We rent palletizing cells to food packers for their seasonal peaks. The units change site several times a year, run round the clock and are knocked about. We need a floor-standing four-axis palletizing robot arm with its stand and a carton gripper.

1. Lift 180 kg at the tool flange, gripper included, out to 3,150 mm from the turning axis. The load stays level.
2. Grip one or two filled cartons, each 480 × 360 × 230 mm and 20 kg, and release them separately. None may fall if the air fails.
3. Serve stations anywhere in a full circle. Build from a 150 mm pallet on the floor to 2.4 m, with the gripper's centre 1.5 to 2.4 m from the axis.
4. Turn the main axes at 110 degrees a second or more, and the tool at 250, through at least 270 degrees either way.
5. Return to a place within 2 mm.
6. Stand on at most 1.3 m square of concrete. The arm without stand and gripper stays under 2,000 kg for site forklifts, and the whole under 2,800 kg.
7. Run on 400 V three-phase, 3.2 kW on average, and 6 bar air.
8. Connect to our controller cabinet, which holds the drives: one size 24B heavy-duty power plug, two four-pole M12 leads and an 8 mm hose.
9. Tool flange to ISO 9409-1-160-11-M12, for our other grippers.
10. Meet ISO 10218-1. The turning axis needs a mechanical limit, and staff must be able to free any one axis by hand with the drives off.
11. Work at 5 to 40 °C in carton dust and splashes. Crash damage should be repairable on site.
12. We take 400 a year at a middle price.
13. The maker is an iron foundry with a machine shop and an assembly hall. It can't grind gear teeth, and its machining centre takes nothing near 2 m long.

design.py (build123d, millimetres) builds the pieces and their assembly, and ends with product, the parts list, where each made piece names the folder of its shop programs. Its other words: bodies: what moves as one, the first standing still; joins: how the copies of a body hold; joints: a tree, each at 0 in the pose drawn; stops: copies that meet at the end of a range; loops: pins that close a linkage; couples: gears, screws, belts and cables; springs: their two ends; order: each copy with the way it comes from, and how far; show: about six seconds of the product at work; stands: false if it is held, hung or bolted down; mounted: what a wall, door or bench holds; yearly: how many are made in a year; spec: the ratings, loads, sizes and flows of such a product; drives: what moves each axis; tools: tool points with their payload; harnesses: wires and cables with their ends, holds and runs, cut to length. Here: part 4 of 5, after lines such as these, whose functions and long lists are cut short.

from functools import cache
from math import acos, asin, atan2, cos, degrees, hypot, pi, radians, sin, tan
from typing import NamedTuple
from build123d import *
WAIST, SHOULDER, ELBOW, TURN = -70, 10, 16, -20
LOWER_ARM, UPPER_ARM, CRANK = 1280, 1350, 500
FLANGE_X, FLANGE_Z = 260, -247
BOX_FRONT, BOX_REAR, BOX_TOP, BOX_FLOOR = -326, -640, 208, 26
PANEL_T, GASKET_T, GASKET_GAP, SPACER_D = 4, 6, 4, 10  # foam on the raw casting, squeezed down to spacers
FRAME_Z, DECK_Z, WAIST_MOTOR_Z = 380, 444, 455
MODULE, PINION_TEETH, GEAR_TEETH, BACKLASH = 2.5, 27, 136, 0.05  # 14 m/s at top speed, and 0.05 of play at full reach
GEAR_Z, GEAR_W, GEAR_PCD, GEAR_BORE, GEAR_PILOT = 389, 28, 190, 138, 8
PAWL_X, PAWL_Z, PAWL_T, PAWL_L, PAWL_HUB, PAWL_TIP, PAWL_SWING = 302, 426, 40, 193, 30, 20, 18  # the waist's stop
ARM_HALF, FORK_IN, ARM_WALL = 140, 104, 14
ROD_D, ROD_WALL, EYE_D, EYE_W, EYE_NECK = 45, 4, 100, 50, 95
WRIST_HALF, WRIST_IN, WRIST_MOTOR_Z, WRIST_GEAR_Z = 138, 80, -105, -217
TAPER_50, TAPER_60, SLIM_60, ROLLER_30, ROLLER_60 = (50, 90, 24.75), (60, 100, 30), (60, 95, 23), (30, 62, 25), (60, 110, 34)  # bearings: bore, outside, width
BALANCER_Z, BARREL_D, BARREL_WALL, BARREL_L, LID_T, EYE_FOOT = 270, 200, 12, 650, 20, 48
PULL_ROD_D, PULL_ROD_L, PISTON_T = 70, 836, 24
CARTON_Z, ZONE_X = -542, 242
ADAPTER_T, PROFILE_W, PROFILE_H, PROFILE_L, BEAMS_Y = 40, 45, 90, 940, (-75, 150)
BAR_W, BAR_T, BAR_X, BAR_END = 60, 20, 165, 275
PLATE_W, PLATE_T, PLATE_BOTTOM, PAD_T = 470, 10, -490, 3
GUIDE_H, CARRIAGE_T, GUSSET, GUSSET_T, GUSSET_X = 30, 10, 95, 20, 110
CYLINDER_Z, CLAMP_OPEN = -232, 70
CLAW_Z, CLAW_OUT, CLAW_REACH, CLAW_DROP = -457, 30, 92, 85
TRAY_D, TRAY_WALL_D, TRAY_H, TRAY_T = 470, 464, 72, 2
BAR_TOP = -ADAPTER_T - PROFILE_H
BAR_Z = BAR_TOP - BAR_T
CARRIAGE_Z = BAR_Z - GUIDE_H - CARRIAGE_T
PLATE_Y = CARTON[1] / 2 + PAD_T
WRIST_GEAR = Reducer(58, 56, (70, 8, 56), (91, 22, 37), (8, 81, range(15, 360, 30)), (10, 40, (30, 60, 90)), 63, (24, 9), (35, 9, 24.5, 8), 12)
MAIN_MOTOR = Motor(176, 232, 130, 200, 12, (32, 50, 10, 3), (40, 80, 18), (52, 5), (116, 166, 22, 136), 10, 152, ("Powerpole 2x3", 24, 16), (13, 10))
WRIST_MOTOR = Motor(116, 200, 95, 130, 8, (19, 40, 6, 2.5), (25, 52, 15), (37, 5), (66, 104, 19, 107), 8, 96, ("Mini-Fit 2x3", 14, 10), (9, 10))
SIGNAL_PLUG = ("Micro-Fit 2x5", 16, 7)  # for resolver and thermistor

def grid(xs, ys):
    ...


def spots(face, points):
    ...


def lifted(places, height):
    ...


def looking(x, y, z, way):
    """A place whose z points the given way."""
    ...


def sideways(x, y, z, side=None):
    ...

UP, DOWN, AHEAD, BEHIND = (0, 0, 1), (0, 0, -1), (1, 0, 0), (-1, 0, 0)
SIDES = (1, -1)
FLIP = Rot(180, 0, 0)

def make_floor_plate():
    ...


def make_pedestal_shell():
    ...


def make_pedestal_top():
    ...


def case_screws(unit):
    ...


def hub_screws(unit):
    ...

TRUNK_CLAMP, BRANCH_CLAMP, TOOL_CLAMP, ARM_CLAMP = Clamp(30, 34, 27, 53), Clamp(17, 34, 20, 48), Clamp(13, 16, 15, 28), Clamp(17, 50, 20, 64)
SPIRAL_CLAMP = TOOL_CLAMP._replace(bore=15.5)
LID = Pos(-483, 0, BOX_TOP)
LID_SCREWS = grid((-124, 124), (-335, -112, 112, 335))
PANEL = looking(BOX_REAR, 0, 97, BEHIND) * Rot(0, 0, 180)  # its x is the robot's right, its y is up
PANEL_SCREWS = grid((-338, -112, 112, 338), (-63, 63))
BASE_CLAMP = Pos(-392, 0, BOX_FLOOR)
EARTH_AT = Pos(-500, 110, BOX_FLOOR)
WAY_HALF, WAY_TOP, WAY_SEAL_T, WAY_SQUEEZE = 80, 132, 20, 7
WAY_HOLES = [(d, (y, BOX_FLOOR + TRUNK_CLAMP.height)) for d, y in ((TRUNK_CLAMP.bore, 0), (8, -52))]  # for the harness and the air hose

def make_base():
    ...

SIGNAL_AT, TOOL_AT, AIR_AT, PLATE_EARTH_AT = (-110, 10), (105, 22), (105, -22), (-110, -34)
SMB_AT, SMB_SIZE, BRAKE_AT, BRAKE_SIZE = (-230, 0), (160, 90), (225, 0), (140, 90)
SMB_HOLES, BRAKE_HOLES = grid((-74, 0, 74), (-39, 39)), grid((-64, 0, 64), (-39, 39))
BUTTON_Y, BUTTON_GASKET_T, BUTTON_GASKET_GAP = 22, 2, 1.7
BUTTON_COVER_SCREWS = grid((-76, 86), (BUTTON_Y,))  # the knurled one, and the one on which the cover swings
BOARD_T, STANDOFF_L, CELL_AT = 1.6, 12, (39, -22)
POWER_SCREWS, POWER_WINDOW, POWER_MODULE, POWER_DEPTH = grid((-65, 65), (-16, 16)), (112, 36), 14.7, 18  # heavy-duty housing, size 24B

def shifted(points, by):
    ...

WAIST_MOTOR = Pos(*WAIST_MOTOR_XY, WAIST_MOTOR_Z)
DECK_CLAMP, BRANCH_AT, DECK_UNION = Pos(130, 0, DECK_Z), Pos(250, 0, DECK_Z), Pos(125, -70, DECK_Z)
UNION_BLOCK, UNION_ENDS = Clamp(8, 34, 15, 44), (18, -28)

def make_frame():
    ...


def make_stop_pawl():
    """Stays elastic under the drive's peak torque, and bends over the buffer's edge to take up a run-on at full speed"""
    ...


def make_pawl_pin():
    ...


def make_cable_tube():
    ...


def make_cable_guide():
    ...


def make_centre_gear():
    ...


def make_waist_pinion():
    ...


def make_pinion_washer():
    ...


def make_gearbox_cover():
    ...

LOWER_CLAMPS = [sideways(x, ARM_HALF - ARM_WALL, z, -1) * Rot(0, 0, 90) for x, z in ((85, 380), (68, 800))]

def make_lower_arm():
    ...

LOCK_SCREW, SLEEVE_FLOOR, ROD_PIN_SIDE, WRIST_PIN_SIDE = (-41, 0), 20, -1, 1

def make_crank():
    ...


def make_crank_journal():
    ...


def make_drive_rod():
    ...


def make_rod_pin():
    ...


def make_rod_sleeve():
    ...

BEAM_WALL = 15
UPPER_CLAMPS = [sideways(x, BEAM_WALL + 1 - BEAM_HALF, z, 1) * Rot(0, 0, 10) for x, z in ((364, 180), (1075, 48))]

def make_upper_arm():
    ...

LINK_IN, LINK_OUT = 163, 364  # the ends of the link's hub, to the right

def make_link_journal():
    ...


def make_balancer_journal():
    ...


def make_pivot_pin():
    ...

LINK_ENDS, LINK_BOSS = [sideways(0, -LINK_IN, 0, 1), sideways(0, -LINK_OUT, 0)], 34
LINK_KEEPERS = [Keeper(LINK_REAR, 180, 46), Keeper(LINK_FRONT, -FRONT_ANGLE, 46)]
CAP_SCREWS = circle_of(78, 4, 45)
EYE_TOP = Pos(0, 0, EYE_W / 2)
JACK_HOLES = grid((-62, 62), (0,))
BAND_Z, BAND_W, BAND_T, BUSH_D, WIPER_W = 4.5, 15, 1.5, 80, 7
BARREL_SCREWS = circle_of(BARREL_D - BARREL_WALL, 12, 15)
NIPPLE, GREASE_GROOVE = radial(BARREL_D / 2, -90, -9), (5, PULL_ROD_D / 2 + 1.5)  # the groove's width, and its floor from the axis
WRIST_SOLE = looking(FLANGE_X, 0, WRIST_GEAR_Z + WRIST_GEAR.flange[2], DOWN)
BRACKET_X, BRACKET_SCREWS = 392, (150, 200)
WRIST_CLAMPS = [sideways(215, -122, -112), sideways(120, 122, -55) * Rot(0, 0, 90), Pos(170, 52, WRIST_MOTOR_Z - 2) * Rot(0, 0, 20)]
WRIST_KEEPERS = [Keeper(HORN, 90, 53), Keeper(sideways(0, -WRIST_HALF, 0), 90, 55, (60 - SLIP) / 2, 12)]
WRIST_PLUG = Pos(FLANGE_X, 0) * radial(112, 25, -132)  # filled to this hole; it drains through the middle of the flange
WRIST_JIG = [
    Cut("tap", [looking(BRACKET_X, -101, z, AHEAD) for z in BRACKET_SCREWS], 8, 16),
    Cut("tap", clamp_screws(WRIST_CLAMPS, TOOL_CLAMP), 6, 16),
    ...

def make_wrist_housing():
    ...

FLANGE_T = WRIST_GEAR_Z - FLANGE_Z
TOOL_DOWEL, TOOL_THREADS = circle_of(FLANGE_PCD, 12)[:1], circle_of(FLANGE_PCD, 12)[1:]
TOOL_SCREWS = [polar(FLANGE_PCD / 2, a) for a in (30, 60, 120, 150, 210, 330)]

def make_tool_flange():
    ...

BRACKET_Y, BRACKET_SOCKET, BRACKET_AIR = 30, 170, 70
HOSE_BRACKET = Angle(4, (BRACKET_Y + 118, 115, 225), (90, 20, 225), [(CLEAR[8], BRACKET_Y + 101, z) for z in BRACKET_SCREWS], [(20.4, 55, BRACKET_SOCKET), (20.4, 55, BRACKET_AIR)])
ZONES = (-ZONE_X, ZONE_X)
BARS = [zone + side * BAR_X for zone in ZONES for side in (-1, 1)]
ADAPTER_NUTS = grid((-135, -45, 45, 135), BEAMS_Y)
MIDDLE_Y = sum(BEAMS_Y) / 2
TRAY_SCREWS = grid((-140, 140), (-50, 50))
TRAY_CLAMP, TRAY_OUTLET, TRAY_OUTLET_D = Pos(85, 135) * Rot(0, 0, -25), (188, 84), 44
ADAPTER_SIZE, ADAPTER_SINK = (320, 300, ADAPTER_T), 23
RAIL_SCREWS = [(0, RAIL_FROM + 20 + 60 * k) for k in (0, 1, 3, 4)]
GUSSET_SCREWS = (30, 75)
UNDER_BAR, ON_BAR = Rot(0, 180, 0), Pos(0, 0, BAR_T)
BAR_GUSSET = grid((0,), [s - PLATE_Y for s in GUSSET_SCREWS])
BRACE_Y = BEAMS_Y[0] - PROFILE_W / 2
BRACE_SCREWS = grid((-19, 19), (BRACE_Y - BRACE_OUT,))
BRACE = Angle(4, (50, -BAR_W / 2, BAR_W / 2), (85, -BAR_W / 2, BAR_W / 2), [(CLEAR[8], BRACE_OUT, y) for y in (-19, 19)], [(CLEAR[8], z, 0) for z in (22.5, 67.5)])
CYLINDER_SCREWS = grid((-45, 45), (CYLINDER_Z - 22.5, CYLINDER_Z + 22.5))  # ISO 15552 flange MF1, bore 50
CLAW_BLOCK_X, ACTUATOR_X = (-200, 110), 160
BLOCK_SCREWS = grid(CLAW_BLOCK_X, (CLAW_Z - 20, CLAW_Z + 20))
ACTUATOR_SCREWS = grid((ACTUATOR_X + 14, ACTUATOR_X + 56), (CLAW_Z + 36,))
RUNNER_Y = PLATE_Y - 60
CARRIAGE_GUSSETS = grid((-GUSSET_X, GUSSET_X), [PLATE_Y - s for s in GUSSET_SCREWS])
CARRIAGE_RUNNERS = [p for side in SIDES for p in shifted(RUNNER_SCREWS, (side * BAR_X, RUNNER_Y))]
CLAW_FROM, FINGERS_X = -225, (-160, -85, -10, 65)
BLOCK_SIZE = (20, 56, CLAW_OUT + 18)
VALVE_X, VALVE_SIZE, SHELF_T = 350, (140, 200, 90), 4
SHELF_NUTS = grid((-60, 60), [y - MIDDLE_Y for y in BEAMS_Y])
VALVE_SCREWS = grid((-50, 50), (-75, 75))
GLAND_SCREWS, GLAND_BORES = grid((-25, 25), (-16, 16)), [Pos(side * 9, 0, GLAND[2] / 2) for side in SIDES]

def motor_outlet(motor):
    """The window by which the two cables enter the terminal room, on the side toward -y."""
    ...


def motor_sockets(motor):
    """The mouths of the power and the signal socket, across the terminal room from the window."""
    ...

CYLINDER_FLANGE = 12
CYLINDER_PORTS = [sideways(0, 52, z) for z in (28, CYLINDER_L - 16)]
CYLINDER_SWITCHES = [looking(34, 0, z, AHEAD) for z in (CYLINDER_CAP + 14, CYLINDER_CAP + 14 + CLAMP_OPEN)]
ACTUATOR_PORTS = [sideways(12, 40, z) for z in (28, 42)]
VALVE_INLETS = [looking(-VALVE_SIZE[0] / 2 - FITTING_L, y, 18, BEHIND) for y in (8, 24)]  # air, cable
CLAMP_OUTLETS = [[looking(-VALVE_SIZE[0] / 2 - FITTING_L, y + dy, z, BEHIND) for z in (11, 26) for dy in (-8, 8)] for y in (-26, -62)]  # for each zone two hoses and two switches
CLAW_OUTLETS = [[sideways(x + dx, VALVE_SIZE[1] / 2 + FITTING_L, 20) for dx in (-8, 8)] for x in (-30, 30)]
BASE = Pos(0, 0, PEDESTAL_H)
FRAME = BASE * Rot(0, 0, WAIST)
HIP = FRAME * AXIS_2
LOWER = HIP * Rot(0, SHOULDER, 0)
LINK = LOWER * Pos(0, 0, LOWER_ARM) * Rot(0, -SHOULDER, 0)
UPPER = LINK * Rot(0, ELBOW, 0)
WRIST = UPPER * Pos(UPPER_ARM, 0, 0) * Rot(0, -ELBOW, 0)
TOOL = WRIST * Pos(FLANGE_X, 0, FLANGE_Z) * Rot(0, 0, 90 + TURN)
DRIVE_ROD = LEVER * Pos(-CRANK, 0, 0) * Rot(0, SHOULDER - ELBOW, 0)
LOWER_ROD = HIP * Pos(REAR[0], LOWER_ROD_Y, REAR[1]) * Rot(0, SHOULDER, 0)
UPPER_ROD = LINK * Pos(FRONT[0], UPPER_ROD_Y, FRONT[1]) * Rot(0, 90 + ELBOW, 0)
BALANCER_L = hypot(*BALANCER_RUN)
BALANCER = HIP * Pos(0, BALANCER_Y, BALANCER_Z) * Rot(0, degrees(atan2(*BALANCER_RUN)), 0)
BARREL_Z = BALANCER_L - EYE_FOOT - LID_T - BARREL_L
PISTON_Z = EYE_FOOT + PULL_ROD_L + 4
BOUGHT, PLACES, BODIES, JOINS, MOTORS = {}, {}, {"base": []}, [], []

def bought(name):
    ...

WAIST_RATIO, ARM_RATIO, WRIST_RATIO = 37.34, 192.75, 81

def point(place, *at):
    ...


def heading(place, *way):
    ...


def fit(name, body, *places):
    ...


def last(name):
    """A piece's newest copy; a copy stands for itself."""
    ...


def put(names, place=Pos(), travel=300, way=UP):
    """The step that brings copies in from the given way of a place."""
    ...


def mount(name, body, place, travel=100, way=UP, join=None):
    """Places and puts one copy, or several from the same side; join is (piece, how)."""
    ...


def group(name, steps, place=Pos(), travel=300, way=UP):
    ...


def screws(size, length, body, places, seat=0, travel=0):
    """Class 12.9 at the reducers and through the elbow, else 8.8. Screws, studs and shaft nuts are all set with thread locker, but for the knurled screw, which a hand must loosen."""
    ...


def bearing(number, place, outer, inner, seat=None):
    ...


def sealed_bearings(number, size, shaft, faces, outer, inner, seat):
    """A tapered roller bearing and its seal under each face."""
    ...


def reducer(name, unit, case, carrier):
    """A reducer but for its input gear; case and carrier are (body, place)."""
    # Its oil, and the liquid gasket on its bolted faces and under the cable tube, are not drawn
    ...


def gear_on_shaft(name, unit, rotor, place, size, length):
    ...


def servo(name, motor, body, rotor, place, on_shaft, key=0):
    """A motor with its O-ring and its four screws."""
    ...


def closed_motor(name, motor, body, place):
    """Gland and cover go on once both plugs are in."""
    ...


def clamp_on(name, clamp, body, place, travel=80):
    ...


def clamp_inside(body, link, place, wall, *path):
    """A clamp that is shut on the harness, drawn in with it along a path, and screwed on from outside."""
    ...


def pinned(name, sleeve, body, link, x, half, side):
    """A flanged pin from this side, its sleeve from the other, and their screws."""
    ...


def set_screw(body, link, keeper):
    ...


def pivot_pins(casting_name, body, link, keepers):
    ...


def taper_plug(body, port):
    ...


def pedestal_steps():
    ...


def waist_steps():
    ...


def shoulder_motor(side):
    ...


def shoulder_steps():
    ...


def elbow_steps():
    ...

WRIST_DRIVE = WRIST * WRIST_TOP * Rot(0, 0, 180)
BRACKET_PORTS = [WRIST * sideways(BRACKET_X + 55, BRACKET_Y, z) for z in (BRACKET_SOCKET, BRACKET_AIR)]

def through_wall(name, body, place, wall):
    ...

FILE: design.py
def wrist_steps():
    gear, carrier = WRIST * Pos(FLANGE_X, 0, WRIST_GEAR_Z), TOOL * Pos(0, 0, FLANGE_T)
    wrist = [*mount("Wrist housing", "wrist", WRIST),
             *pivot_pins("Wrist housing", "wrist", WRIST, WRIST_KEEPERS[:1]),
             *put(reducer("Wrist", WRIST_GEAR, ("wrist", gear), ("flange", carrier)), gear, 120, DOWN),
             *screws(8, 30, "wrist", spots(WRIST * WRIST_SOLE, case_screws(WRIST_GEAR)), WRIST_GEAR.flange[2] - WRIST_GEAR.flange[1]),
             *taper_plug("flange", carrier * FLIP),
             *taper_plug("wrist", WRIST * WRIST_PLUG),
             *mount("Tool flange", "flange", TOOL, 50, DOWN),
             *screws(10, 25, "flange", spots(TOOL * FLIP, hub_screws(WRIST_GEAR)), -18),
             *servo("Wrist motor", WRIST_MOTOR, "wrist", "wrist rotor", WRIST_DRIVE, gear_on_shaft("Wrist", WRIST_GEAR, "wrist rotor", gear * Rot(0, 0, 180), 6, 20)),
             *mount("Hose bracket", "wrist", WRIST * looking(BRACKET_X, BRACKET_Y, 0, AHEAD)),
             *screws(8, 16, "wrist", [WRIST * p for p in WRIST_JIG[0].at], HOSE_BRACKET.t),
             *through_wall("Signal socket", "wrist", BRACKET_PORTS[0], HOSE_BRACKET.t),
             *through_wall("Air union", "wrist", BRACKET_PORTS[1], HOSE_BRACKET.t),
             *clamp_on("Spiral", SPIRAL_CLAMP, "wrist", WRIST * WRIST_CLAMPS[1])]
    return group("wrist", wrist, WRIST, 300, AHEAD) + pinned("Wrist shaft", "Wrist sleeve", "wrist", WRIST, 0, WRIST_HALF, WRIST_PIN_SIDE) + set_screw("wrist", WRIST, WRIST_KEEPERS[1])


def rod_eyes(rod, length, sides):
    return [rod * Plane((0, 0, z), x_dir=(0, 0, way), z_dir=(0, side, 0)).location for z, way, side in zip((0, length), SIDES, sides)]


def levelling_rod(tube_name, body, rod, eyes, links):
    """A tube with an eye welded into each end, and the bearings."""
    steps = mount(tube_name, body, rod * Pos(0, 0, EYE_NECK))
    for eye in eyes:
        steps += mount("Rod eye", body, eye, 40, BEHIND, (tube_name, "weld"))
    for k, (eye, link) in enumerate(zip(eyes, links)):
        steps += bearing(22206, eye * Pos(0, 0, -ROLLER_30[2] / 2), body, link)
        JOINS.append([last("Bearing 22206 outer ring"), steps[1 + k]["put"][0], "press"])
    return steps


def closed_eye(eye, body, link):
    return [*mount("Lock nut KM6", link, eye * Pos(0, 0, ROLLER_30[2] / 2), 30), *mount("Eye cap", body, eye * EYE_TOP, 25), *screws(5, 12, body, spots(eye * EYE_TOP, CAP_SCREWS), 5)]


def linkage_steps():
    upper, lower = rod_eyes(UPPER_ROD, UPPER_ARM, (1, -1)), rod_eyes(LOWER_ROD, LOWER_ARM, (-1, -1))
    outer = LINK * LINK_ENDS[1]
    link = [*mount("Triangular link", "link", LINK),
            *pivot_pins("Triangular link", "link", LINK, LINK_KEEPERS),
            *sealed_bearings(32012, SLIM_60, 72, [LINK * LINK_ENDS[0]], "link", "lower arm", "Triangular link"),
            *bearing(32012, outer * Pos(0, 0, -24 - SLIM_60[2]), "link", "lower arm", "Triangular link"),
            *group("upper rod", levelling_rod("Upper rod tube", "upper rod", UPPER_ROD, upper, ("link", "wrist")), upper[0], 100),
            *closed_eye(upper[0], "upper rod", "link")]
    return [*group("link", link, outer),
            *mount("Lock nut KM12", "lower arm", outer * Pos(0, 0, -24), 40),
            *mount("Link cap", "link", outer, 30, join=("Triangular link", "press")),
            *closed_eye(upper[1], "upper rod", "wrist"),
            *group("lower rod", levelling_rod("Lower rod tube", "lower rod", LOWER_ROD, lower, ("frame", "link")), outer, 100),
            *closed_eye(lower[0], "lower rod", "frame"),
            *closed_eye(lower[1], "lower rod", "link")]


def balancer_steps():
    at = lambda z: BALANCER * Pos(0, 0, z)
    eyes = [at(z) * sideways(0, -ROLLER_30[2] / 2, 0, 1) for z in (BALANCER_L, 0)]
    piston = [*mount("Pull rod", "balancer rod", at(EYE_FOOT)),
              *mount("Balancer piston", "balancer rod", at(PISTON_Z)),
              *screws(20, 45, "balancer rod", [at(PISTON_Z)], PISTON_T - 10),
              {"put": fit("Guide band", "balancer rod", at(PISTON_Z + BAND_Z)), "in_place": "wound"}]
    unit = [*mount("Balancer barrel", "balancer barrel", at(BARREL_Z)),
            *mount("Balancer bottom", "balancer barrel", at(BARREL_Z), 80, DOWN, ("Balancer barrel", "weld")),
            *mount("Guide bush", "balancer barrel", at(BARREL_Z), 700, join=("Balancer bottom", "press")),
            *mount("Outer spring", "balancer barrel", at(BARREL_Z + 6), 700),
            *mount("Inner spring", "balancer barrel", at(BARREL_Z + 6), 700),
            *group("piston and rod", piston, BALANCER, 950),
            *mount("Rod wiper", "balancer barrel", at(BARREL_Z - LID_T), 260, DOWN, ("Balancer bottom", "press")),
            *mount("Grease nipple", "balancer barrel", at(BARREL_Z) * NIPPLE, 20),
            *mount("Balancer lid", "balancer barrel", at(BARREL_Z + BARREL_L)),
            *screws(6, 25, "balancer barrel", spots(at(BARREL_Z + BARREL_L), BARREL_SCREWS), 14),
            *screws(12, 20, "balancer barrel", spots(at(BARREL_Z + BARREL_L), JACK_HOLES), LID_T),
            *mount("Balancer eye", "balancer barrel", at(BALANCER_L)),
            *bearing(22206, eyes[0], "balancer barrel", "lower arm", "Balancer eye"),
            *mount("Balancer eye", "balancer rod", BALANCER * Rot(0, 180, 0)),
            *bearing(22206, eyes[1], "balancer rod", "frame", "Balancer eye")]
    return group("balancer", unit, eyes[0], 150) + [step for eye, link in zip(eyes, ("lower arm", "frame")) for step in mount("Lock nut KM6", link, eye * Pos(0, 0, ROLLER_30[2]), 30)]


PANEL_IN = BASE * PANEL * Pos(0, 0, GASKET_GAP)
PANEL_OUT = PANEL_IN * Pos(0, 0, PANEL_T)
SMB = PANEL_OUT * Pos(*SMB_AT, -STANDOFF_L) * Rot(0, 180, 0)
BRAKE_BOARD = PANEL_OUT * Pos(*BRAKE_AT, -STANDOFF_L - BOARD_T)
PLATE_EARTH = PANEL_IN * Pos(*PLATE_EARTH_AT) * FLIP
WAY_SEAL = BASE * looking(BOX_FRONT - WAY_SEAL_T, 0, 0, AHEAD)


def connection_steps():
    panel = [*mount("Connector plate", "base", PANEL_IN),
             *mount("Standoff", "base", [p * FLIP for p in spots(PANEL_OUT, shifted(SMB_HOLES, SMB_AT) + shifted(BRAKE_HOLES, BRAKE_AT))], 20, DOWN, ("Connector plate", "press")),  # self-clinching
             *mount("Power socket", "base", PANEL_OUT, 30),
             *screws(4, 8, "base", spots(PANEL_OUT, POWER_SCREWS), 4),
             *through_wall("Signal socket", "base", PANEL_OUT * Pos(*SIGNAL_AT), PANEL_T),
             *through_wall("Signal socket", "base", PANEL_OUT * Pos(*TOOL_AT), PANEL_T),
             *through_wall("Air union", "base", PANEL_OUT * Pos(*AIR_AT), PANEL_T),
             *mount("Measurement board", "base", SMB, 30),
             *screws(3, 8, "base", spots(SMB, SMB_HOLES), BOARD_T),
             *mount("Brake release board", "base", BRAKE_BOARD, 30, DOWN),
             *screws(3, 8, "base", spots(BRAKE_BOARD * FLIP, BRAKE_HOLES)),
             *mount("Button gasket", "base", PANEL_OUT * Pos(*BRAKE_AT), 20, join=("Connector plate", "glue")),
             *mount("Release sign", "base", PANEL_OUT * Pos(*BRAKE_AT), 20, join=("Connector plate", "glue")),
             *mount("Button cover", "base", PANEL_OUT * Pos(*BRAKE_AT, BUTTON_GASKET_GAP), 20),
             *screws(4, 10, "base", spots(PANEL_OUT, shifted(BUTTON_COVER_SCREWS[1:], BRAKE_AT)), BUTTON_GASKET_GAP + PANEL_T),
             *mount("Knurled screw", "base", lifted(spots(PANEL_OUT, shifted(BUTTON_COVER_SCREWS[:1], BRAKE_AT)), BUTTON_GASKET_GAP + PANEL_T), 20),
             *mount("Earth washer", "base", PLATE_EARTH, 20),
             *mount("Earth screw", "base", PLATE_EARTH * Pos(0, 0, 0.7), 20)]
    return [*mount("Earth washer", "base", BASE * EARTH_AT, 250),
            *mount("Earth screw", "base", BASE * EARTH_AT * Pos(0, 0, 0.7), 250),
            *mount("Plate gasket", "base", BASE * PANEL, 120),
            *mount("Spacer", "base", spots(BASE * PANEL, PANEL_SCREWS), 120),
            *group("connector plate", panel, PANEL_IN, 150),
            *screws(6, 16, "base", spots(PANEL_OUT, PANEL_SCREWS))]


def harness_steps():
    """The finished harness comes with the connector plate, and its small plugs are drawn from there through the open waist and arms.
    All that closes round it goes on afterwards, and comes off again to change it; no wire is undone."""
    return [*mount("Cable way seal", "base", WAY_SEAL, 120, DOWN, ("Base", "press")),
            *clamp_on("Trunk", TRUNK_CLAMP, "base", BASE * BASE_CLAMP, travel=250),
            *clamp_on("Trunk", TRUNK_CLAMP, "frame", FRAME * DECK_CLAMP),
            *clamp_on("Branch", BRANCH_CLAMP, "frame", FRAME * BRANCH_AT),
            *clamp_inside("lower arm", LOWER, LOWER_CLAMPS[0], ARM_WALL, (0, -94, 0), (0, 0, 180), (-300, 0, 0)),
            *clamp_inside("lower arm", LOWER, LOWER_CLAMPS[1], ARM_WALL, (0, -94, 0), (0, 0, -240), (-300, 0, 0)),
            *clamp_inside("upper arm", UPPER, UPPER_CLAMPS[0], BEAM_WALL, (0, 26, 0), (-180, 0, 0), (0, 0, -260), (200, 0, 0)),
            *clamp_inside("upper arm", UPPER, UPPER_CLAMPS[1], BEAM_WALL, (0, 26, 0), (120, 0, -12), (0, 0, 160)),
            *(step for place in WRIST_CLAMPS[::2] for step in clamp_on("Tool", TOOL_CLAMP, "wrist", WRIST * place)),
            *(step for motor in MOTORS for step in closed_motor(*motor)),
            *mount("Cover gasket", "base", BASE * LID, 50),
            *mount("Spacer", "base", spots(BASE * LID, LID_SCREWS), 20),
            *mount("Base cover", "base", BASE * LID * Pos(0, 0, GASKET_GAP), 50),
            *screws(6, 16, "base", spots(BASE * LID, LID_SCREWS), GASKET_GAP + PANEL_T)]


VALVES = TOOL * Pos(VALVE_X, MIDDLE_Y, SHELF_T - ADAPTER_T)


BEAM_INSIDE = BEAMS_Y[0] + PROFILE_W / 2
BEAM_TIES = [sideways(100, BEAM_INSIDE, BAR_TOP + PROFILE_H / 2, 1), sideways(195, BEAM_INSIDE, BAR_TOP + PROFILE_H / 2, 1) * Rot(0, 0, 90)]
MIDWAY_TIE = sideways(-100, BEAM_INSIDE, BAR_TOP + PROFILE_H / 2, 1)
BARREL_TIE = sideways(0, 29, 150) * Rot(0, 0, 90)


def cylinder_at(zone):
    return TOOL * sideways(zone, -PLATE_Y - PLATE_T, CYLINDER_Z)


def claw_at(x):
    return TOOL * looking(x, PLATE_Y + PLATE_T + CLAW_OUT, CLAW_Z, AHEAD)


def gusset_at(x, side, z):
    return TOOL * Plane((x - side * GUSSET_T / 2, side * PLATE_Y, z), x_dir=(0, -side, 0), z_dir=(side, 0, 0)).location


def zone_steps(k, zone):
    """One carton's clamp: a fixed plate, and a moving one with its claw."""
    jaw, claw, steps = f"jaw {k}", f"claw {k}", []
    fixed, moving = TOOL * sideways(zone, -PLATE_Y, 0), TOOL * sideways(zone, PLATE_Y + PLATE_T, 0, -1)
    for x in (zone - BAR_X, zone + BAR_X):
        bar = TOOL * Pos(x, 0, BAR_Z)
        parts = [*mount("Cross bar", "flange", bar), *put(fit("Gusset", "flange", gusset_at(x, -1, BAR_Z)), way=DOWN), *screws(8, 25, "flange", spots(bar, BAR_GUSSET), BAR_T - 9)]
        steps += [*group(f"cross bar {len(PLACES['Cross bar'])}", parts, travel=100, way=DOWN),
                  *screws(8, 25, "flange", spots(bar * UNDER_BAR, grid((0,), BEAMS_Y)), -8),
                  *put(fit("Guide rail", "flange", bar) + fit("Guide runner", jaw, bar * Pos(0, RUNNER_Y)), travel=100, way=DOWN),
                  *screws(5, 20, "flange", spots(bar * UNDER_BAR, RAIL_SCREWS), 10)]
    blocks = [TOOL * sideways(zone + x, PLATE_Y + PLATE_T, CLAW_Z) for x in CLAW_BLOCK_X]
    drive, carriage = claw_at(zone + ACTUATOR_X), TOOL * Pos(zone, 0, CARRIAGE_Z)
    rake = [*mount("Claw shaft", claw, claw_at(zone + CLAW_FROM)),
            *mount("Claw finger", claw, [claw_at(zone + x) for x in FINGERS_X], 30, AHEAD, ("Claw shaft", "weld")),
            *mount("Claw bearing", jaw, blocks[0], 50, BEHIND),
            *mount("Claw bearing", jaw, blocks[1], 100, AHEAD),
            *put(fit("Claw actuator", jaw, drive) + fit("Claw vane", claw, drive), drive, 60),
            *mount("Dowel 6x30", claw, drive * looking(-15, 0, -10, AHEAD), 35, join=("Claw shaft", "press"))]
    slide = [*mount("Carriage plate", jaw, carriage),
             *put(fit("Gusset", jaw, *(gusset_at(zone + side * GUSSET_X, 1, CARRIAGE_Z) for side in SIDES)), way=DOWN),
             *screws(8, 25, jaw, spots(carriage, CARRIAGE_GUSSETS), CARRIAGE_T),
             *mount("Moving plate", jaw, moving, 50, DOWN),
             *screws(8, 25, jaw, [p * FLIP for p in spots(moving, grid((-GUSSET_X, GUSSET_X), [CARRIAGE_Z - s for s in GUSSET_SCREWS]))]),
             *mount("Friction pad", jaw, moving * Pos(0, 0, PLATE_T), 20, join=("Moving plate", "glue")),
             *group(claw, rake, blocks[0], 50),
             *screws(6, 50, jaw, [p * FLIP for p in spots(moving, BLOCK_SCREWS)], BLOCK_SIZE[2] - 7),
             *screws(6, 20, jaw, [p * FLIP for p in spots(moving, ACTUATOR_SCREWS)], 11)]
    return [*steps, *group(jaw, slide, travel=100, way=DOWN),
            *screws(5, 16, jaw, [p * FLIP for p in spots(carriage, CARRIAGE_RUNNERS)]),
            *mount("Fixed plate", "flange", fixed, 50),
            *screws(8, 25, "flange", spots(fixed, grid((-BAR_X, BAR_X), [BAR_Z - s for s in GUSSET_SCREWS])), PLATE_T),
            *mount("Friction pad", "flange", fixed * Pos(0, 0, -PAD_T), 20, DOWN, ("Fixed plate", "glue")),
            *put(fit("Clamp cylinder", "flange", cylinder_at(zone)) + fit("Clamp piston", jaw, cylinder_at(zone)), fixed, 470),
            *screws(8, 20, "flange", spots(fixed, CYLINDER_SCREWS), PLATE_T + CYLINDER_FLANGE),
            *mount("Nut M16", jaw, moving * Pos(0, CYLINDER_Z) * FLIP, 30),
            *mount("Tie mount", "flange", TOOL * BEAM_TIES[k - 1], 20, join=("Gripper beam-1", "glue")),
            *mount("Tie mount", "flange", cylinder_at(zone) * BARREL_TIE, 20, join=("Clamp cylinder", "glue"))]


def gripper_steps():
    adapter, shelf = TOOL * Pos(0, 0, -ADAPTER_T), VALVES * Pos(0, 0, -SHELF_T)
    braces = [TOOL * Pos(x, BRACE_Y, BAR_TOP) * Rot(0, 0, 90) for x in (BARS[0], BARS[-1])]
    brace_nuts = [TOOL * sideways(x, BRACE_Y, BAR_TOP + z) for x in (BARS[0], BARS[-1]) for _, z, _ in BRACE.leg_holes]
    nuts = spots(adapter, ADAPTER_NUTS) + spots(shelf, SHELF_NUTS) + [TOOL * looking(*p, BAR_TOP, DOWN) for p in grid(BARS, BEAMS_Y)] + brace_nuts
    tray = mount("Tray floor", "flange", TOOL) + mount("Tray wall", "flange", TOOL * Pos(0, 0, TRAY_T), join=("Tray floor", "weld"))
    frame = mount("Adapter plate", "flange", adapter) + mount("Dowel 12x40", "flange", spots(TOOL * Pos(0, 0, -18), TOOL_DOWEL), 30, join=("Adapter plate", "press"))
    frame += mount("Gripper beam", "flange", [TOOL * Pos(0, y, BAR_TOP + PROFILE_H / 2) for y in BEAMS_Y], way=DOWN)
    along = lambda nut: round((TOOL.inverse() * nut).position.X)
    for x in sorted({along(nut) for nut in nuts}):  # slid in from the front end, the farthest first
        frame += put(fit("T-nut", "flange", *(nut for nut in nuts if along(nut) == x)), TOOL, PROFILE_L / 2 + 20 - x, AHEAD)
    for side in SIDES:
        caps = fit("Beam end cap", "flange", *(TOOL * looking(side * PROFILE_L / 2, y, BAR_TOP + PROFILE_H / 2, (side, 0, 0)) for y in BEAMS_Y))
        JOINS.extend([cap, f"Gripper beam-{k}", "press"] for k, cap in enumerate(caps, 1))
        frame += put(caps, TOOL, 30, (side, 0, 0))
    valves = mount("Valve shelf", "flange", shelf) + mount("Valve box", "flange", VALVES) + screws(6, 12, "flange", spots(shelf * FLIP, VALVE_SCREWS))
    frame += [*screws(8, 30, "flange", spots(TOOL, ADAPTER_NUTS), -ADAPTER_SINK),
              *group("tray", tray, travel=100),
              *screws(6, 16, "flange", spots(TOOL, TRAY_SCREWS), TRAY_T),
              *clamp_on("Spiral", SPIRAL_CLAMP, "flange", TOOL * TRAY_CLAMP * Pos(0, 0, TRAY_T)),
              *group("valves", valves, travel=100),
              *screws(8, 16, "flange", spots(VALVES, SHELF_NUTS)),
              *mount("Tie mount", "flange", TOOL * MIDWAY_TIE, 20, join=("Gripper beam-1", "glue"))]
    steps = [*mount("Centring ring", "flange", TOOL, 30, DOWN), *group("gripper frame", frame, travel=150, way=DOWN), *screws(12, 60, "flange", [p * FLIP for p in spots(adapter, TOOL_SCREWS)])]
    for k, zone in enumerate(ZONES, 1):
        steps += zone_steps(k, zone)
    return [*steps, *mount("Beam brace", "flange", braces, 40, BEHIND),
            *screws(8, 20, "flange", [p for x in (BARS[0], BARS[-1]) for p in spots(TOOL * Pos(x, 0, BAR_TOP), BRACE_SCREWS)], BRACE.t),
            *screws(8, 16, "flange", brace_nuts, BRACE.t),
            *mount("Carton", "flange", [TOOL * Pos(zone, 0, CARTON_Z) for zone in ZONES], 400, DOWN)]


ORDER = pedestal_steps() + waist_steps() + shoulder_steps() + elbow_steps() + wrist_steps() + linkage_steps() + balancer_steps() + connection_steps() + harness_steps() + gripper_steps()


def copies(name, piece):
    return [place * piece for place in PLACES[name]]


# ======== Wiring
# The controller stands in a cabinet of its own, with the drives, and its stop circuit cuts drives and brakes.
#   400 V, 20 A a main motor and 5 A the wrist's: drive - its module of the power socket - three cores and an earth to each motor's power plug (600 V; 45 A, the wrist's 9 A)
#   Earth: base and connector plate have earth screws; each motor's earth pin is wired to its housing, and the cover's four screws bond it to that
#   24 V, 3 A for the brakes: brake contactor - the socket's last module, behind the earths - brake release board (1.5 A fuse an axis) - a pair of 600 V cores to each brake, in that plug
#   With the cabinet dead, a 24 V battery pack is plugged into the power socket instead, and feeds the release buttons by its contacts 17 and 18
#   24 V, 0.2 A for measuring, with RS-485: signal socket - measurement board (0.5 A fuse) - four screened pairs to each motor's signal plug, for resolver and thermistor
#   24 V, 0.5 A with CAN, and air at 6 bar: tool socket and union - wrist bracket - valve box - cylinders, their switches, and claws
# The harness is clamped with the waist at zero, and twists 180 degrees each way over the 350 mm that lie on that axis: 510 degrees a metre.
# So it is made of loose fine-stranded cores (720 degrees a metre) and thin screened pairs (590) in a sleeve, and has no thick cable.
# The air hose runs loose beside that sleeve and ends in a swivel on the deck, so the waist doesn't twist it.
SERIAL_NETS = ["+24V", "GND", "RS485_A", "RS485_B"]
BRAKE_FEED_NETS = ["+24V", "GND", "RELEASE", "GND", "HAND_SENSE", "GND"]
BRAKE_NETS, BRAKE_OHMS = [f"BRAKE{axis}" for axis in (1, 2, 3, 4)] + 4 * ["GND"], (32, 32, 32, 48)
TOOL_NETS = ["TOOL_24V", "TOOL_0V", "CAN_H", "CAN_L"]
COLOURS = ["white", "brown", "green", "yellow", "grey", "pink", "blue", "red"]  # DIN 47100


def resolver_nets(axis):
    """Excitation, sine, cosine, thermistor, and the drain wire of the screens."""
    return [f"EXC{(axis + 1) // 2}", "GND", f"SIN{axis}P", f"SIN{axis}N", f"COS{axis}P", f"COS{axis}N", f"PTC{axis}", "GND", "GND"]


def end(on, by, place, **more):
    return {"on": on, "by": by, "at": point(place), "out": heading(place), "row": heading(place, *AHEAD), **more}


def behind(place, depth=16):
    return place * Pos(0, 0, -depth) * FLIP


def held(copy, height, how="by"):
    name, number = copy.rsplit("-", 1)
    place = PLACES[name][int(number) - 1]
    return {how: copy, "at": point(place, 0, 0, height), "along": heading(place, *AHEAD)}


def led(link, *points):
    return [point(link, *p) for p in points]


def cable(kind, d, start, stop, nets, first=(1, 1), amps=0.1, colours=COLOURS):
    return {"kind": kind, "d": d, "from": start, "to": stop, "cores": [[net, str(first[0] + k), str(first[1] + k), colour, 0 if net == "PE" else amps] for k, (net, colour) in enumerate(zip(nets, colours))]}


def hose(d, start, stop):
    return {"kind": f"blue PU hose {d}x{d - 2}", "d": d, "from": start, "to": stop}


def tool_cable(start, stop):
    return cable("4x0.34 screened robot cable", 5.6, start, stop, TOOL_NETS, amps=0.5)


def screened_pair(start, stop, nets, first):
    return cable("2x0.14 screened robot cable", 3.4, start, stop, nets, first)


def resolver_plug(axis):
    """The measurement board's plug for an axis, and its first pin there."""
    return f"resolvers {(axis + 1) // 2}", 1 if axis % 2 else 10


def motor_cables(axis):
    plug, first = resolver_plug(axis)
    return [screened_pair(plug, f"signal {axis}", resolver_nets(axis)[k:k + 2], (first + k, 1 + k)) for k in (0, 2, 4, 6)]


def motor_wires(axis):
    motor, (plug, first), (size, amps) = f"motor {axis}", resolver_plug(axis), (6, 20) if axis < 4 else (1, 5)
    return [*([f"{phase}{axis}", f"power.{3 * axis - 3 + k}", f"{motor}.{k}", f"{size} mm2 flex 600 V {colour}", amps] for k, (phase, colour) in enumerate(zip("UVW", ("black", "brown", "grey")), 1)),
            ["PE", f"power.{12 + axis}", f"{motor}.4", f"{size} mm2 flex 600 V green-yellow", 0],
            [f"BRAKE{axis}", f"brakes.{axis}", f"{motor}.5", "0.5 mm2 flex 600 V red", 0.75], ["GND", f"brakes.{axis + 4}", f"{motor}.6", "0.5 mm2 flex 600 V blue", 0.75],
            ["GND", f"{plug}.{first + 8}", f"signal {axis}.9", "0.25 mm2 flex 600 V black", 0.01]]


def motor_copy(axis, part):
    name = MOTORS[axis - 1][0]
    return f"{name} {part}-{[motor[0] for motor in MOTORS[:axis]].count(name)}"


def motor_runs(axis, start, lengths, link, way, apart):
    """The power and the signal cable, side by side through the gland to their sockets."""
    inside = (125, 135) if axis < 4 else (90, 90)
    return [run for kind, length, tail, side in zip(LEADS, lengths, inside, SIDES) for gland in [f"{kind} gland {axis}"]
            for run in ({"via": [start, length, *led(link * Pos(Vector(apart) * side), *way), gland], "cover": "white sleeve"}, [gland, tail, f"{kind} {axis}"])]


LEADS = ("motor", "signal")
MOTOR_ENDS, GLAND_HOLDS = {}, {}
for axis, (_, motor, _, place) in enumerate(MOTORS, 1):
    for kind, plug, mouth, bore in zip(LEADS, (motor.power, SIGNAL_PLUG), motor_sockets(motor), GLAND_BORES):
        contacts = {"mm2": 6} if plug is MAIN_MOTOR.power else {}  # the 45 A contact for 2.5 to 6 mm2
        MOTOR_ENDS[f"{kind} {axis}"] = end(motor_copy(axis, "plug"), plug[0], place * mouth, keyed="labelled with its axis", **contacts)
        GLAND_HOLDS[f"{kind} gland {axis}"] = {"by": motor_copy(axis, "gland"), "at": point(place * motor_outlet(motor) * bore), "along": heading(place * motor_outlet(motor))}
UNION_PORTS = [FRAME * DECK_UNION * looking(x, 0, UNION_BLOCK.height, (side, 0, 0)) for x, side in zip(UNION_ENDS, SIDES)]
MODULES_X = [(k - 2.5) * POWER_MODULE for k in range(6)]
POWER_TERMINALS = [*grid(MODULES_X[:4], (-10, 0, 10)), *grid(MODULES_X[4:5], (-12, -4, 4, 12)), *grid((MODULES_X[5] - 3, MODULES_X[5] + 3), (-8, 0, 8)), (50, -8), (-50, -8)]
POWER_PINS = {str(k): point(behind(PANEL_OUT, POWER_DEPTH), *p) for k, p in enumerate(POWER_TERMINALS, 1)}
ROBOT_HARNESS = {
    "name": "Robot", "after": "@connector plate",
    "ends": {"power": end("Power socket-1", "screw", behind(PANEL_OUT, POWER_DEPTH), pins=POWER_PINS, amps=40),
             "plate earth": {"on": "Earth screw-1", "by": "ring M6", "at": point(PLATE_EARTH, 0, 0, 0.7), "out": heading(PLATE_EARTH, *AHEAD), "row": heading(PLATE_EARTH)},
             "earth": {"on": "Earth screw-2", "by": "ring M6", "at": point(BASE * EARTH_AT, 0, 0, 0.7), "out": [0, -1, 0], "row": [0, 0, 1]},
             "resolvers 1": {"board": "Measurement board-1", "ref": "J2", "keyed": "labelled with its axes"},
             "resolvers 2": {"board": "Measurement board-1", "ref": "J3", "keyed": "labelled with its axes"},
             "brakes": {"board": "Brake release board-1", "ref": "J2"},
             "brake feed": {"board": "Brake release board-1", "ref": "J1"},
             "tool in": end("Signal socket-3", "M12 4", behind(PANEL_OUT * Pos(*TOOL_AT))),
             "air in": end("Deck union-1", "fitting", UNION_PORTS[0]),
             "tool out": end("Signal socket-1", "M12 4", behind(BRACKET_PORTS[0])),
             "air out": end("Air union-1", "fitting", behind(BRACKET_PORTS[1])), **MOTOR_ENDS},
    "holds": {"base": held("Trunk cable clamp-1", TRUNK_CLAMP.height), "deck": held("Trunk cable clamp-2", TRUNK_CLAMP.height), "floor": held("Branch cable clamp-1", BRANCH_CLAMP.height),
              **{f"arm {k}": held(f"Arm cable clamp-{k}", ARM_CLAMP.height) for k in (1, 2, 3, 4)},
              "horn": held("Tool cable clamp-1", TOOL_CLAMP.height), "platform": held("Tool cable clamp-2", TOOL_CLAMP.height), **GLAND_HOLDS},
    "runs": [*({"via": run, "cover": "ties"} for run in (["power", 250, "base"], ["resolvers 1", 345, "base"], ["resolvers 2", 335, "base"], ["brakes", 390, "base"], ["power", 235, "brake feed"])),
             ["tool in", 250, "base"], ["air in", 140, "floor"], ["power", 205, "earth"], ["power", 125, "plate earth"],
             {"via": ["base", 980, *led(BASE, (-300, 0, 60), (-80, 0, 45), (0, 0, 110), (-10, 0, 430)), *led(FRAME, (45, 0, 490)), "deck"], "cover": "braid"},
             *motor_runs(1, "deck", (480, 470), FRAME, [(215, 50, 520), (200, 135, 590), (105, 175, 650)], (0, 9, 0)),
             *(run for axis, side in zip((2, 3), SIDES) for run in motor_runs(axis, "deck", (805, 820)[::side], FRAME, [(215, side * 55, 510), (275, side * 200, 530), (280, side * 330, 530), (298, side * 500, 510)], (-9 * side, 0, 0))),
             {"via": ["deck", 121, "floor"], "cover": "braid"},
             {"via": ["floor", 815, *led(FRAME, (380, 0, 530), (405, 10, 630), (365, 30, 800)), *led(LOWER, (75, 55, 200)), "arm 1"], "cover": "braid"},
             {"via": ["arm 1", 425, "arm 2"], "cover": "braid"},
             {"via": ["arm 2", 970, *led(LOWER, (70, 45, 1000), (85, 5, 1260)), *led(UPPER, (100, 0, 150), (220, -5, 200)), "arm 3"], "cover": "braid"},
             {"via": ["arm 3", 730, "arm 4"], "cover": "braid"},
             {"via": ["arm 4", 710, *led(UPPER, (1180, -14, -5), (1240, -18, -90)), *led(WRIST, (-50, -50, -135), (50, -115, -135), (130, -142, -120)), "horn"], "cover": "braid"},
             {"via": ["arm 4", 645, *led(UPPER, (1180, 6, -5), (1240, 14, -90)), *led(WRIST, (-50, 18, -125), (60, 22, -110)), "platform"], "cover": "braid"},
             *motor_runs(4, "platform", (390, 410), WRIST, [(230, 69, -85), (305, 90, -55), (315, 145, -5), (280, 145, 60)], (-9, 0, 0)),
             {"via": ["horn", 490, *led(WRIST, (330, -145, -85), (410, -140, 20), (440, -100, 145)), "tool out"], "cover": "braid"},
             ["horn", 420, *led(WRIST, (335, -135, -100), (415, -100, -30), (445, -45, 55)), "air out"]],
    "wires": [*(w for axis in (1, 2, 3, 4) for w in motor_wires(axis)),
              *([net, f"power.{16 + k}", f"brake feed.{k}", f"0.75 mm2 {colour}", 3] for k, (net, colour) in enumerate(zip(BRAKE_FEED_NETS, ("red", "blue", "orange", "blue", "white", "blue")), 1)),
              *([net, f"tool in.{k}", f"tool out.{k}", f"0.34 mm2 flex {colour}", 0.5] for k, (net, colour) in enumerate(zip(TOOL_NETS[:2], COLOURS), 1)),
              ["PE", "power.23", "earth.1", "6 mm2 green-yellow", 0], ["PE", "power.24", "plate earth.1", "6 mm2 green-yellow", 0]],
    "cables": [*(c for axis in (1, 2, 3, 4) for c in motor_cables(axis)), screened_pair("tool in", "tool out", TOOL_NETS[2:], (3, 3)), hose(8, "air in", "air out")],
}
WAIST_HOSE = {
    "name": "Waist hose", "after": "@connector plate",
    "ends": {"plate": end("Air union-2", "fitting", behind(PANEL_OUT * Pos(*AIR_AT))), "deck": end("Deck swivel-1", "fitting", UNION_PORTS[1])},
    "holds": {"seal": {"by": "Cable way seal-1", "at": point(WAY_SEAL, *WAY_HOLES[1][1], WAY_SEAL_T / 2), "along": AHEAD}},
    "runs": [["plate", 315, "seal"], ["seal", 860, *led(BASE, (-200, -52, 60), (-70, -45, 90), (-32, -28, 200), (-32, -22, 420)), *led(FRAME, (40, -58, 490)), "deck"]],
    "cables": [hose(8, "plate", "deck")],
}
SERIAL_HARNESS = {
    "name": "Serial link", "after": "@connector plate",
    "ends": {"socket": end("Signal socket-2", "M12 4", behind(PANEL_OUT * Pos(*SIGNAL_AT))), "board": {"board": "Measurement board-1", "ref": "J1"}},
    "runs": [{"via": ["socket", 275, *led(PANEL_OUT, (-140, 45, -100), (-250, 60, -75)), "board"], "cover": "twisted"}],
    "wires": [[net, f"socket.{k}", f"board.{k}", f"AWG22 {colour}", 0.4] for k, (net, colour) in enumerate(zip(SERIAL_NETS, COLOURS), 1)],
}
TOOL_HARNESS = {
    "name": "Tool",
    "ends": {"socket": end("Signal socket-1", "M12 4", BRACKET_PORTS[0] * Pos(0, 0, 24)), "union": end("Air union-1", "fitting", BRACKET_PORTS[1] * Pos(0, 0, 24)),
             "air": end("Valve box-1", "fitting", VALVES * VALVE_INLETS[0]), "bus": end("Valve box-1", "screw", VALVES * VALVE_INLETS[1], pitch=2)},
    "holds": {"wrist": held("Spiral cable clamp-1", SPIRAL_CLAMP.height), "tray": held("Spiral cable clamp-2", SPIRAL_CLAMP.height)},
    "runs": [["socket", 585, *led(WRIST, (410, 170, 185), (270, 215, 185), (150, 175, 110)), "wrist"],
             ["union", 520, *led(WRIST, (410, 140, 80), (280, 190, 95), (160, 165, 65)), "wrist"],
             {"via": ["wrist", 1300, *led(TOOL, (55, 165, 75), (-40, 125, 25), (-118, 30, 12), (-100, -65, 12), (-55, -125, 12), (-75, -185, 12), (-150, -155, 12), (-215, -20, 12), (-170, 130, 12), (-50, 190, 14)), "tray"], "cover": "spiral"},
             ["tray", 215, point(TOOL * Pos(*TRAY_OUTLET), 0, -5, 1), "air"], ["tray", 205, point(TOOL * Pos(*TRAY_OUTLET), 3, 4, 1), "bus"]],
    "cables": [tool_cable("socket", "bus"), hose(8, "union", "air")],
}


def clamp_harness(k, at_valves, length, *way):
    """Two hoses and two switch leads from the valve box to a cylinder."""
    ties = {"beam": 2 * k, "barrel": 2 * k + 1, **({"midway": 1} if k == 1 else {})}
    spans = [["beam", 201, "midway"]] * (k == 1) + [["midway" if k == 1 else "beam", length, *led(TOOL, *way), "barrel"]]
    ends, runs, cables = {}, [{"via": span, "cover": "ties"} for span in spans], []
    for n, (port, first, final) in enumerate(zip(CYLINDER_PORTS + CYLINDER_SWITCHES, at_valves, (150, 240, 130, 100))):
        valve, cylinder, air = f"valve {n}", f"cylinder {n}", n < len(CYLINDER_PORTS)
        ends[valve] = end("Valve box-1", "fitting" if air else "screw", VALVES * CLAMP_OUTLETS[k - 1][n], pitch=2, keyed="numbered sleeve")
        ends[cylinder] = end(f"Clamp cylinder-{k}", "fitting" if air else "lead", cylinder_at(ZONES[k - 1]) * port)
        runs += [[valve, first, "beam"], ["barrel", final, cylinder]]
        cables.append(hose(6, valve, cylinder) if air else cable("3x0.14 cable", 3.5, valve, cylinder, [*TOOL_NETS[:2], f"SWITCH{k}{n}"], colours=["brown", "blue", "black"]))
    return {"name": f"Clamp {k}", "after": f"Tie mount-{ties['barrel']}", "ends": ends, "holds": {hold: held(f"Tie mount-{n}", 12, "tie") for hold, n in ties.items()}, "runs": runs, "cables": cables}

def claw_harness(k, length, *way):
    """Two hoses from the valve box to a claw's actuator, slack for the clamp's stroke."""
    place = claw_at(ZONES[k - 1] + ACTUATOR_X)
    return [{"name": f"Claw {k} {name}", "ends": {"valve": end("Valve box-1", "fitting", VALVES * CLAW_OUTLETS[k - 1][n]), "claw": end(f"Claw actuator-{k}", "fitting", place * ACTUATOR_PORTS[n])},
             "runs": [["valve", length, *led(TOOL * Pos(14 * n, 7 * n), *way), "claw"]], "cables": [hose(6, "valve", "claw")]} for n, name in enumerate(("in", "out"))]


HARNESSES = [ROBOT_HARNESS, WAIST_HOSE, SERIAL_HARNESS, TOOL_HARNESS,
             clamp_harness(1, (195, 200, 200, 205), 470, (-185, -60, -150), (-220, -188, -125)),
             clamp_harness(2, (110, 110, 125, 130), 460, (198, -75, -152), (215, -188, -125)),
             *claw_harness(1, 710, (260, 215, -40), (60, 225, -70), (-30, 235, -170)),
             *claw_harness(2, 510, (350, 215, -45), (340, 230, -170), (400, 235, -300))]

# ======== Motion; the robot works inside a fence, which is left out
LEFT = heading(FRAME, 0, 1, 0)


def hinge(name, on, moves, at, axis=LEFT, **more):
    return {"name": name, "type": "hinge", "on": on, "moves": moves, "at": at, "axis": axis, **more}


JOINTS = [
    hinge("waist", "base", "frame", point(BASE, 0, 0, FRAME_Z - 60), UP, range=[-180 - WAIST, 180 - WAIST]),
    hinge("shoulder", "frame", "lower arm", point(HIP), range=[-42 - SHOULDER, 85 - SHOULDER]),
    # The arms stay between 20 and 160 degrees apart, so axis 3 has its whole range with axis 2 at 50.
    hinge("elbow", "frame", "crank", point(HIP), range=[-20 - ELBOW, 120 - ELBOW], after={"shoulder": 50 - SHOULDER}),
    hinge("elbow pivot", "lower arm", "upper arm", point(UPPER)),
    hinge("wrist pivot", "upper arm", "wrist", point(WRIST)),
    hinge("flange turn", "wrist", "flange", point(TOOL, 0, 0, 60), UP, range=[-300 - TURN, 300 - TURN]),
    hinge("crank pin", "crank", "drive rod", point(DRIVE_ROD)),
    hinge("link pivot", "lower arm", "link", point(LINK, 0, -(LINK_IN + LINK_OUT) / 2, 0)),
    hinge("lower rod pivot", "frame", "lower rod", point(LOWER_ROD)),
    hinge("upper rod pivot", "link", "upper rod", point(UPPER_ROD)),
    hinge("balancer pivot", "frame", "balancer rod", point(BALANCER)),
    {"name": "balancer stroke", "type": "slide", "on": "balancer rod", "moves": "balancer barrel", "at": point(BALANCER, 0, 0, BARREL_Z), "axis": heading(BALANCER)},
    hinge("stop pawl", "frame", "stop pawl", point(FRAME, PAWL_X + PAWL_T / 2, 0, PAWL_Z), heading(FRAME, *AHEAD), range=[-PAWL_SWING, PAWL_SWING], holds_by="load"),
    hinge("waist input", "frame", "waist input", point(FRAME, 0, 0, GEAR_Z), UP),
    hinge("waist rotor", "frame", "waist rotor", point(FRAME * WAIST_MOTOR), UP),
    hinge("shoulder rotor", "frame", "shoulder rotor", point(shoulder_motor(1))),
    hinge("elbow rotor", "frame", "elbow rotor", point(shoulder_motor(-1))),
    hinge("wrist rotor", "wrist", "wrist rotor", point(WRIST_DRIVE), UP),
    *({"name": f"clamp {k}", "type": "slide", "on": "flange", "moves": f"jaw {k}", "at": point(TOOL, zone, RUNNER_Y, BAR_Z), "axis": heading(TOOL, 0, 1, 0), "range": [0, CLAMP_OPEN]} for k, zone in enumerate(ZONES, 1)),  # with no carton they shut 90 further
    *(hinge(f"claw {k}", f"jaw {k}", f"claw {k}", point(claw_at(zone)), heading(claw_at(zone)), range=[-90, 0]) for k, zone in enumerate(ZONES, 1)),
]
LOOPS = [{"between": pair, "at": at, "axis": LEFT} for pair, at in (
    (["drive rod", "upper arm"], point(DRIVE_ROD, 0, 0, LOWER_ARM)),
    (["lower rod", "link"], point(LOWER_ROD, 0, 0, LOWER_ARM)),
    (["upper rod", "wrist"], point(UPPER_ROD, 0, 0, UPPER_ARM)),
    (["balancer barrel", "lower arm"], point(BALANCER, 0, 0, BALANCER_L)))]
COUPLES = [
    {"follows": "waist input", "drive": "waist", "ratio": -WAIST_RATIO, "between": ["Waist input gear-1", "Waist crankshaft-1"], "unit": True},
    {"follows": "waist rotor", "drive": "waist input", "ratio": -GEAR_TEETH / PINION_TEETH, "between": ["Waist pinion-1", "Centre gear-1"]},
    {"follows": "shoulder rotor", "drive": "shoulder", "ratio": ARM_RATIO, "between": ["Arm input gear-1", "Arm crankshaft-1"], "unit": True},
    {"follows": "elbow rotor", "drive": "elbow", "ratio": ARM_RATIO, "between": ["Arm input gear-2", "Arm crankshaft-4"], "unit": True},
    {"follows": "wrist rotor", "drive": "flange turn", "ratio": WRIST_RATIO, "between": ["Wrist input gear-1", "Wrist crankshaft-1"], "unit": True},
]
# Rated torque is the motor's, times the ratio, at 85% efficiency, and at most the reducer's; the peak is the reducer's limit.
# The balancer pulls with 2.8 to 8.3 kN, and takes up to 2200 N m off the shoulder. A clamp shuts with the 990 N of its cylinder's rod side.
DRIVES = [
    *({"joint": joint, "by": [f"Main motor stator-{k}", f"Main motor rotor-{k}"], "rated": min(round(0.85 * 30 * ratio), 4900), "peak": 12250, "speed": 130, "brake": True} for k, (joint, ratio) in enumerate((("waist", WAIST_RATIO * GEAR_TEETH / PINION_TEETH), ("shoulder", ARM_RATIO), ("elbow", ARM_RATIO)), 1)),
    {"joint": "flange turn", "by": ["Wrist motor stator-1", "Wrist motor rotor-1"], "rated": round(0.85 * 7 * WRIST_RATIO), "peak": 1500, "speed": 300, "brake": True},
    *({"joint": f"clamp {k}", "by": [f"Clamp cylinder-{k}", f"Clamp piston-{k}"], "rated": 990, "peak": 1170, "speed": 200} for k in (1, 2)),
    *({"joint": f"claw {k}", "by": [f"Claw actuator-{k}", f"Claw vane-{k}"], "rated": 10, "peak": 10, "speed": 180} for k in (1, 2)),
]
SHOW = [
    {"move": {"claw 1": -90, "claw 2": -90}, "seconds": 0.5},
    {"move": {"waist": 90, "shoulder": -20, "elbow": -15, "flange turn": -45}, "seconds": 1.2},
    {"move": {"waist": 180, "shoulder": 25, "elbow": 30, "flange turn": -90}, "seconds": 1.2},
    {"move": {"shoulder": 45, "elbow": 55, "claw 1": 0, "claw 2": 0}, "seconds": 0.8},
    {"move": {"clamp 1": CLAMP_OPEN, "clamp 2": CLAMP_OPEN}, "seconds": 0.5},
    {"move": {"shoulder": 15, "elbow": 15, "clamp 1": 0, "clamp 2": 0}, "seconds": 0.8},
    {"move": {"waist": 0, "shoulder": 0, "elbow": 0, "flange turn": 0}, "seconds": 2},
]

if __name__ == "__main__":
    assembly = Compound(children=[
        PLACES["Floor plate"][0] * make_floor_plate(),  # Floor plate-1
        PLACES["Pedestal shell"][0] * make_pedestal_shell(),  # Pedestal shell-1
        PLACES["Pedestal top"][0] * make_pedestal_top(),  # Pedestal top-1
        *copies("Anchor bolt", bought("Anchor bolt")),  # Anchor bolt
        PLACES["Dowel 20x50"][0] * bought("Dowel 20x50"),  # Dowel 20x50-1
        *copies("Diamond pin", bought("Diamond pin")),  # Diamond pin
        PLACES["Waist reducer case"][0] * bought("Waist reducer case"),  # Waist reducer case-1
        *copies("Waist main bearing", bought("Waist main bearing")),  # Waist main bearing
        PLACES["Waist output seal"][0] * bought("Waist output seal"),  # Waist output seal-1
        PLACES["Waist reducer carrier"][0] * bought("Waist reducer carrier"),  # Waist reducer carrier-1
        *copies("Waist cycloid disc", bought("Waist cycloid disc")),  # Waist cycloid disc
        *copies("Waist crankshaft", bought("Waist crankshaft")),  # Waist crankshaft
        PLACES["Waist input gear"][0] * bought("Waist input gear"),  # Waist input gear-1
        PLACES["Waist O-ring"][0] * bought("Waist O-ring"),  # Waist O-ring-1
        PLACES["Drain O-ring"][0] * bought("Drain O-ring"),  # Drain O-ring-1
        PLACES["Centre gear"][0] * make_centre_gear(),  # Centre gear-1
        PLACES["Bearing 61826 outer ring"][0] * bought("Bearing 61826 outer ring"),  # Bearing 61826 outer ring-1
        PLACES["Bearing 61826 inner ring"][0] * bought("Bearing 61826 inner ring"),  # Bearing 61826 inner ring-1
        *copies("Screw M8x30", bought("Screw M8x30")),  # Screw M8x30
        PLACES["Frame"][0] * make_frame(),  # Frame-1
        *copies("Pivot pin", make_pivot_pin()),  # Pivot pin
        *copies("Set screw", bought("Set screw")),  # Set screw
        PLACES["Cable tube"][0] * make_cable_tube(),  # Cable tube-1
        *copies("Stop buffer", bought("Stop buffer")),  # Stop buffer
        *copies("Screw M8x20", bought("Screw M8x20")),  # Screw M8x20
        *copies("Screw M12x120", bought("Screw M12x120")),  # Screw M12x120
        PLACES["Tube seal"][0] * bought("Tube seal"),  # Tube seal-1
        PLACES["Base"][0] * make_base(),  # Base-1
        *copies("Screw M16x65", bought("Screw M16x65")),  # Screw M16x65
        PLACES["Stop pawl"][0] * make_stop_pawl(),  # Stop pawl-1
        PLACES["Pawl pin"][0] * make_pawl_pin(),  # Pawl pin-1
        *copies("Pawl washer", bought("Pawl washer")),  # Pawl washer
        *copies("Base bolt", bought("Base bolt")),  # Base bolt
        PLACES["Cable guide"][0] * make_cable_guide(),  # Cable guide-1
        *copies("Washer M6", bought("Washer M6")),  # Washer M6
        *copies("Screw M6x20", bought("Screw M6x20")),  # Screw M6x20
        *copies("Oil plug", bought("Oil plug")),  # Oil plug
        *copies("Taper plug", bought("Taper plug")),  # Taper plug
        *copies("Main motor housing", bought("Main motor housing")),  # Main motor housing
        *copies("Main motor stator", bought("Main motor stator")),  # Main motor stator
        *copies("Main motor brake", bought("Main motor brake")),  # Main motor brake
        *copies("Main motor resolver", bought("Main motor resolver")),  # Main motor resolver
        *copies("Main motor plug", bought("Main motor plug")),  # Main motor plug
        *copies("Main motor bearing", bought("Main motor bearing")),  # Main motor bearing
        *copies("Main motor rotor", bought("Main motor rotor")),  # Main motor rotor
        *copies("Main motor shaft seal", bought("Main motor shaft seal")),  # Main motor shaft seal
        *copies("Main motor O-ring", bought("Main motor O-ring")),  # Main motor O-ring
        PLACES["Waist pinion"][0] * make_waist_pinion(),  # Waist pinion-1
        PLACES["Pinion washer"][0] * make_pinion_washer(),  # Pinion washer-1
        *copies("Screw M10x25", bought("Screw M10x25")),  # Screw M10x25
        *copies("Screw M12x35", bought("Screw M12x35")),  # Screw M12x35
        *copies("Screw M6x35", bought("Screw M6x35")),  # Screw M6x35
        PLACES["Deck union"][0] * bought("Deck union"),  # Deck union-1
        PLACES["Deck swivel"][0] * bought("Deck swivel"),  # Deck swivel-1
        *copies("Screw M6x55", bought("Screw M6x55")),  # Screw M6x55
        PLACES["Crank"][0] * make_crank(),  # Crank-1
        PLACES["Crank journal"][0] * make_crank_journal(),  # Crank journal-1
        *copies("Damper", bought("Damper")),  # Damper
        PLACES["Drive rod"][0] * make_drive_rod(),  # Drive rod-1
        *copies("Bearing 32210 outer ring", bought("Bearing 32210 outer ring")),  # Bearing 32210 outer ring
        *copies("Bearing 32210 inner ring", bought("Bearing 32210 inner ring")),  # Bearing 32210 inner ring
        *copies("Shaft seal 60", bought("Shaft seal 60")),  # Shaft seal 60
        PLACES["Lower arm"][0] * make_lower_arm(),  # Lower arm-1
        *copies("Back damper", bought("Back damper")),  # Back damper
        PLACES["Bearing 22212 outer ring"][0] * bought("Bearing 22212 outer ring"),  # Bearing 22212 outer ring-1
        PLACES["Bearing 22212 inner ring"][0] * bought("Bearing 22212 inner ring"),  # Bearing 22212 inner ring-1
        *copies("Rod pin", make_rod_pin()),  # Rod pin
        *copies("Screw M8x22", bought("Screw M8x22")),  # Screw M8x22
        *copies("Rod sleeve", make_rod_sleeve()),  # Rod sleeve
        *copies("Pin shims", bought("Pin shims")),  # Pin shims
        *copies("Screw M12x40", bought("Screw M12x40")),  # Screw M12x40
        *copies("Arm reducer case", bought("Arm reducer case")),  # Arm reducer case
        *copies("Arm main bearing", bought("Arm main bearing")),  # Arm main bearing
        *copies("Arm output seal", bought("Arm output seal")),  # Arm output seal
        *copies("Arm reducer carrier", bought("Arm reducer carrier")),  # Arm reducer carrier
        *copies("Arm cycloid disc", bought("Arm cycloid disc")),  # Arm cycloid disc
        *copies("Arm crankshaft", bought("Arm crankshaft")),  # Arm crankshaft
        *copies("Case O-ring", bought("Case O-ring")),  # Case O-ring
        *copies("Friction shim", bought("Friction shim")),  # Friction shim
        *copies("Screw M16x120", bought("Screw M16x120")),  # Screw M16x120
        *copies("Gearbox cover", make_gearbox_cover()),  # Gearbox cover
        *copies("Cover O-ring", bought("Cover O-ring")),  # Cover O-ring
        *copies("Drain coupling", bought("Drain coupling")),  # Drain coupling
        *copies("Arm input gear", bought("Arm input gear")),  # Arm input gear
        *copies("Screw M10x30", bought("Screw M10x30")),  # Screw M10x30
        PLACES["Upper arm"][0] * make_upper_arm(),  # Upper arm-1
        *copies("Circlip 100", bought("Circlip 100")),  # Circlip 100
        *copies("Circlip 90", bought("Circlip 90")),  # Circlip 90
        *copies("Bearing 33112 outer ring", bought("Bearing 33112 outer ring")),  # Bearing 33112 outer ring
        *copies("Bearing 33112 inner ring", bought("Bearing 33112 inner ring")),  # Bearing 33112 inner ring
        *copies("Shaft seal 75", bought("Shaft seal 75")),  # Shaft seal 75
        PLACES["Balancer journal"][0] * make_balancer_journal(),  # Balancer journal-1
        *copies("Journal shims", bought("Journal shims")),  # Journal shims
        PLACES["Link journal"][0] * make_link_journal(),  # Link journal-1
        PLACES["Screw M20x300"][0] * bought("Screw M20x300"),  # Screw M20x300-1
        PLACES["Wrist housing"][0] * make_wrist_housing(),  # Wrist housing-1
        PLACES["Wrist reducer case"][0] * bought("Wrist reducer case"),  # Wrist reducer case-1
        *copies("Wrist main bearing", bought("Wrist main bearing")),  # Wrist main bearing
        PLACES["Wrist output seal"][0] * bought("Wrist output seal"),  # Wrist output seal-1
        PLACES["Wrist reducer carrier"][0] * bought("Wrist reducer carrier"),  # Wrist reducer carrier-1
        *copies("Wrist cycloid disc", bought("Wrist cycloid disc")),  # Wrist cycloid disc
        *copies("Wrist crankshaft", bought("Wrist crankshaft")),  # Wrist crankshaft
        PLACES["Tool flange"][0] * make_tool_flange(),  # Tool flange-1
        PLACES["Wrist motor housing"][0] * bought("Wrist motor housing"),  # Wrist motor housing-1
        PLACES["Wrist motor stator"][0] * bought("Wrist motor stator"),  # Wrist motor stator-1
        PLACES["Wrist motor brake"][0] * bought("Wrist motor brake"),  # Wrist motor brake-1
        PLACES["Wrist motor resolver"][0] * bought("Wrist motor resolver"),  # Wrist motor resolver-1
        PLACES["Wrist motor plug"][0] * bought("Wrist motor plug"),  # Wrist motor plug-1
        *copies("Wrist motor bearing", bought("Wrist motor bearing")),  # Wrist motor bearing
        PLACES["Wrist motor rotor"][0] * bought("Wrist motor rotor"),  # Wrist motor rotor-1
        PLACES["Wrist motor shaft seal"][0] * bought("Wrist motor shaft seal"),  # Wrist motor shaft seal-1
        PLACES["Wrist motor O-ring"][0] * bought("Wrist motor O-ring"),  # Wrist motor O-ring-1
        PLACES["Wrist input gear"][0] * bought("Wrist input gear"),  # Wrist input gear-1
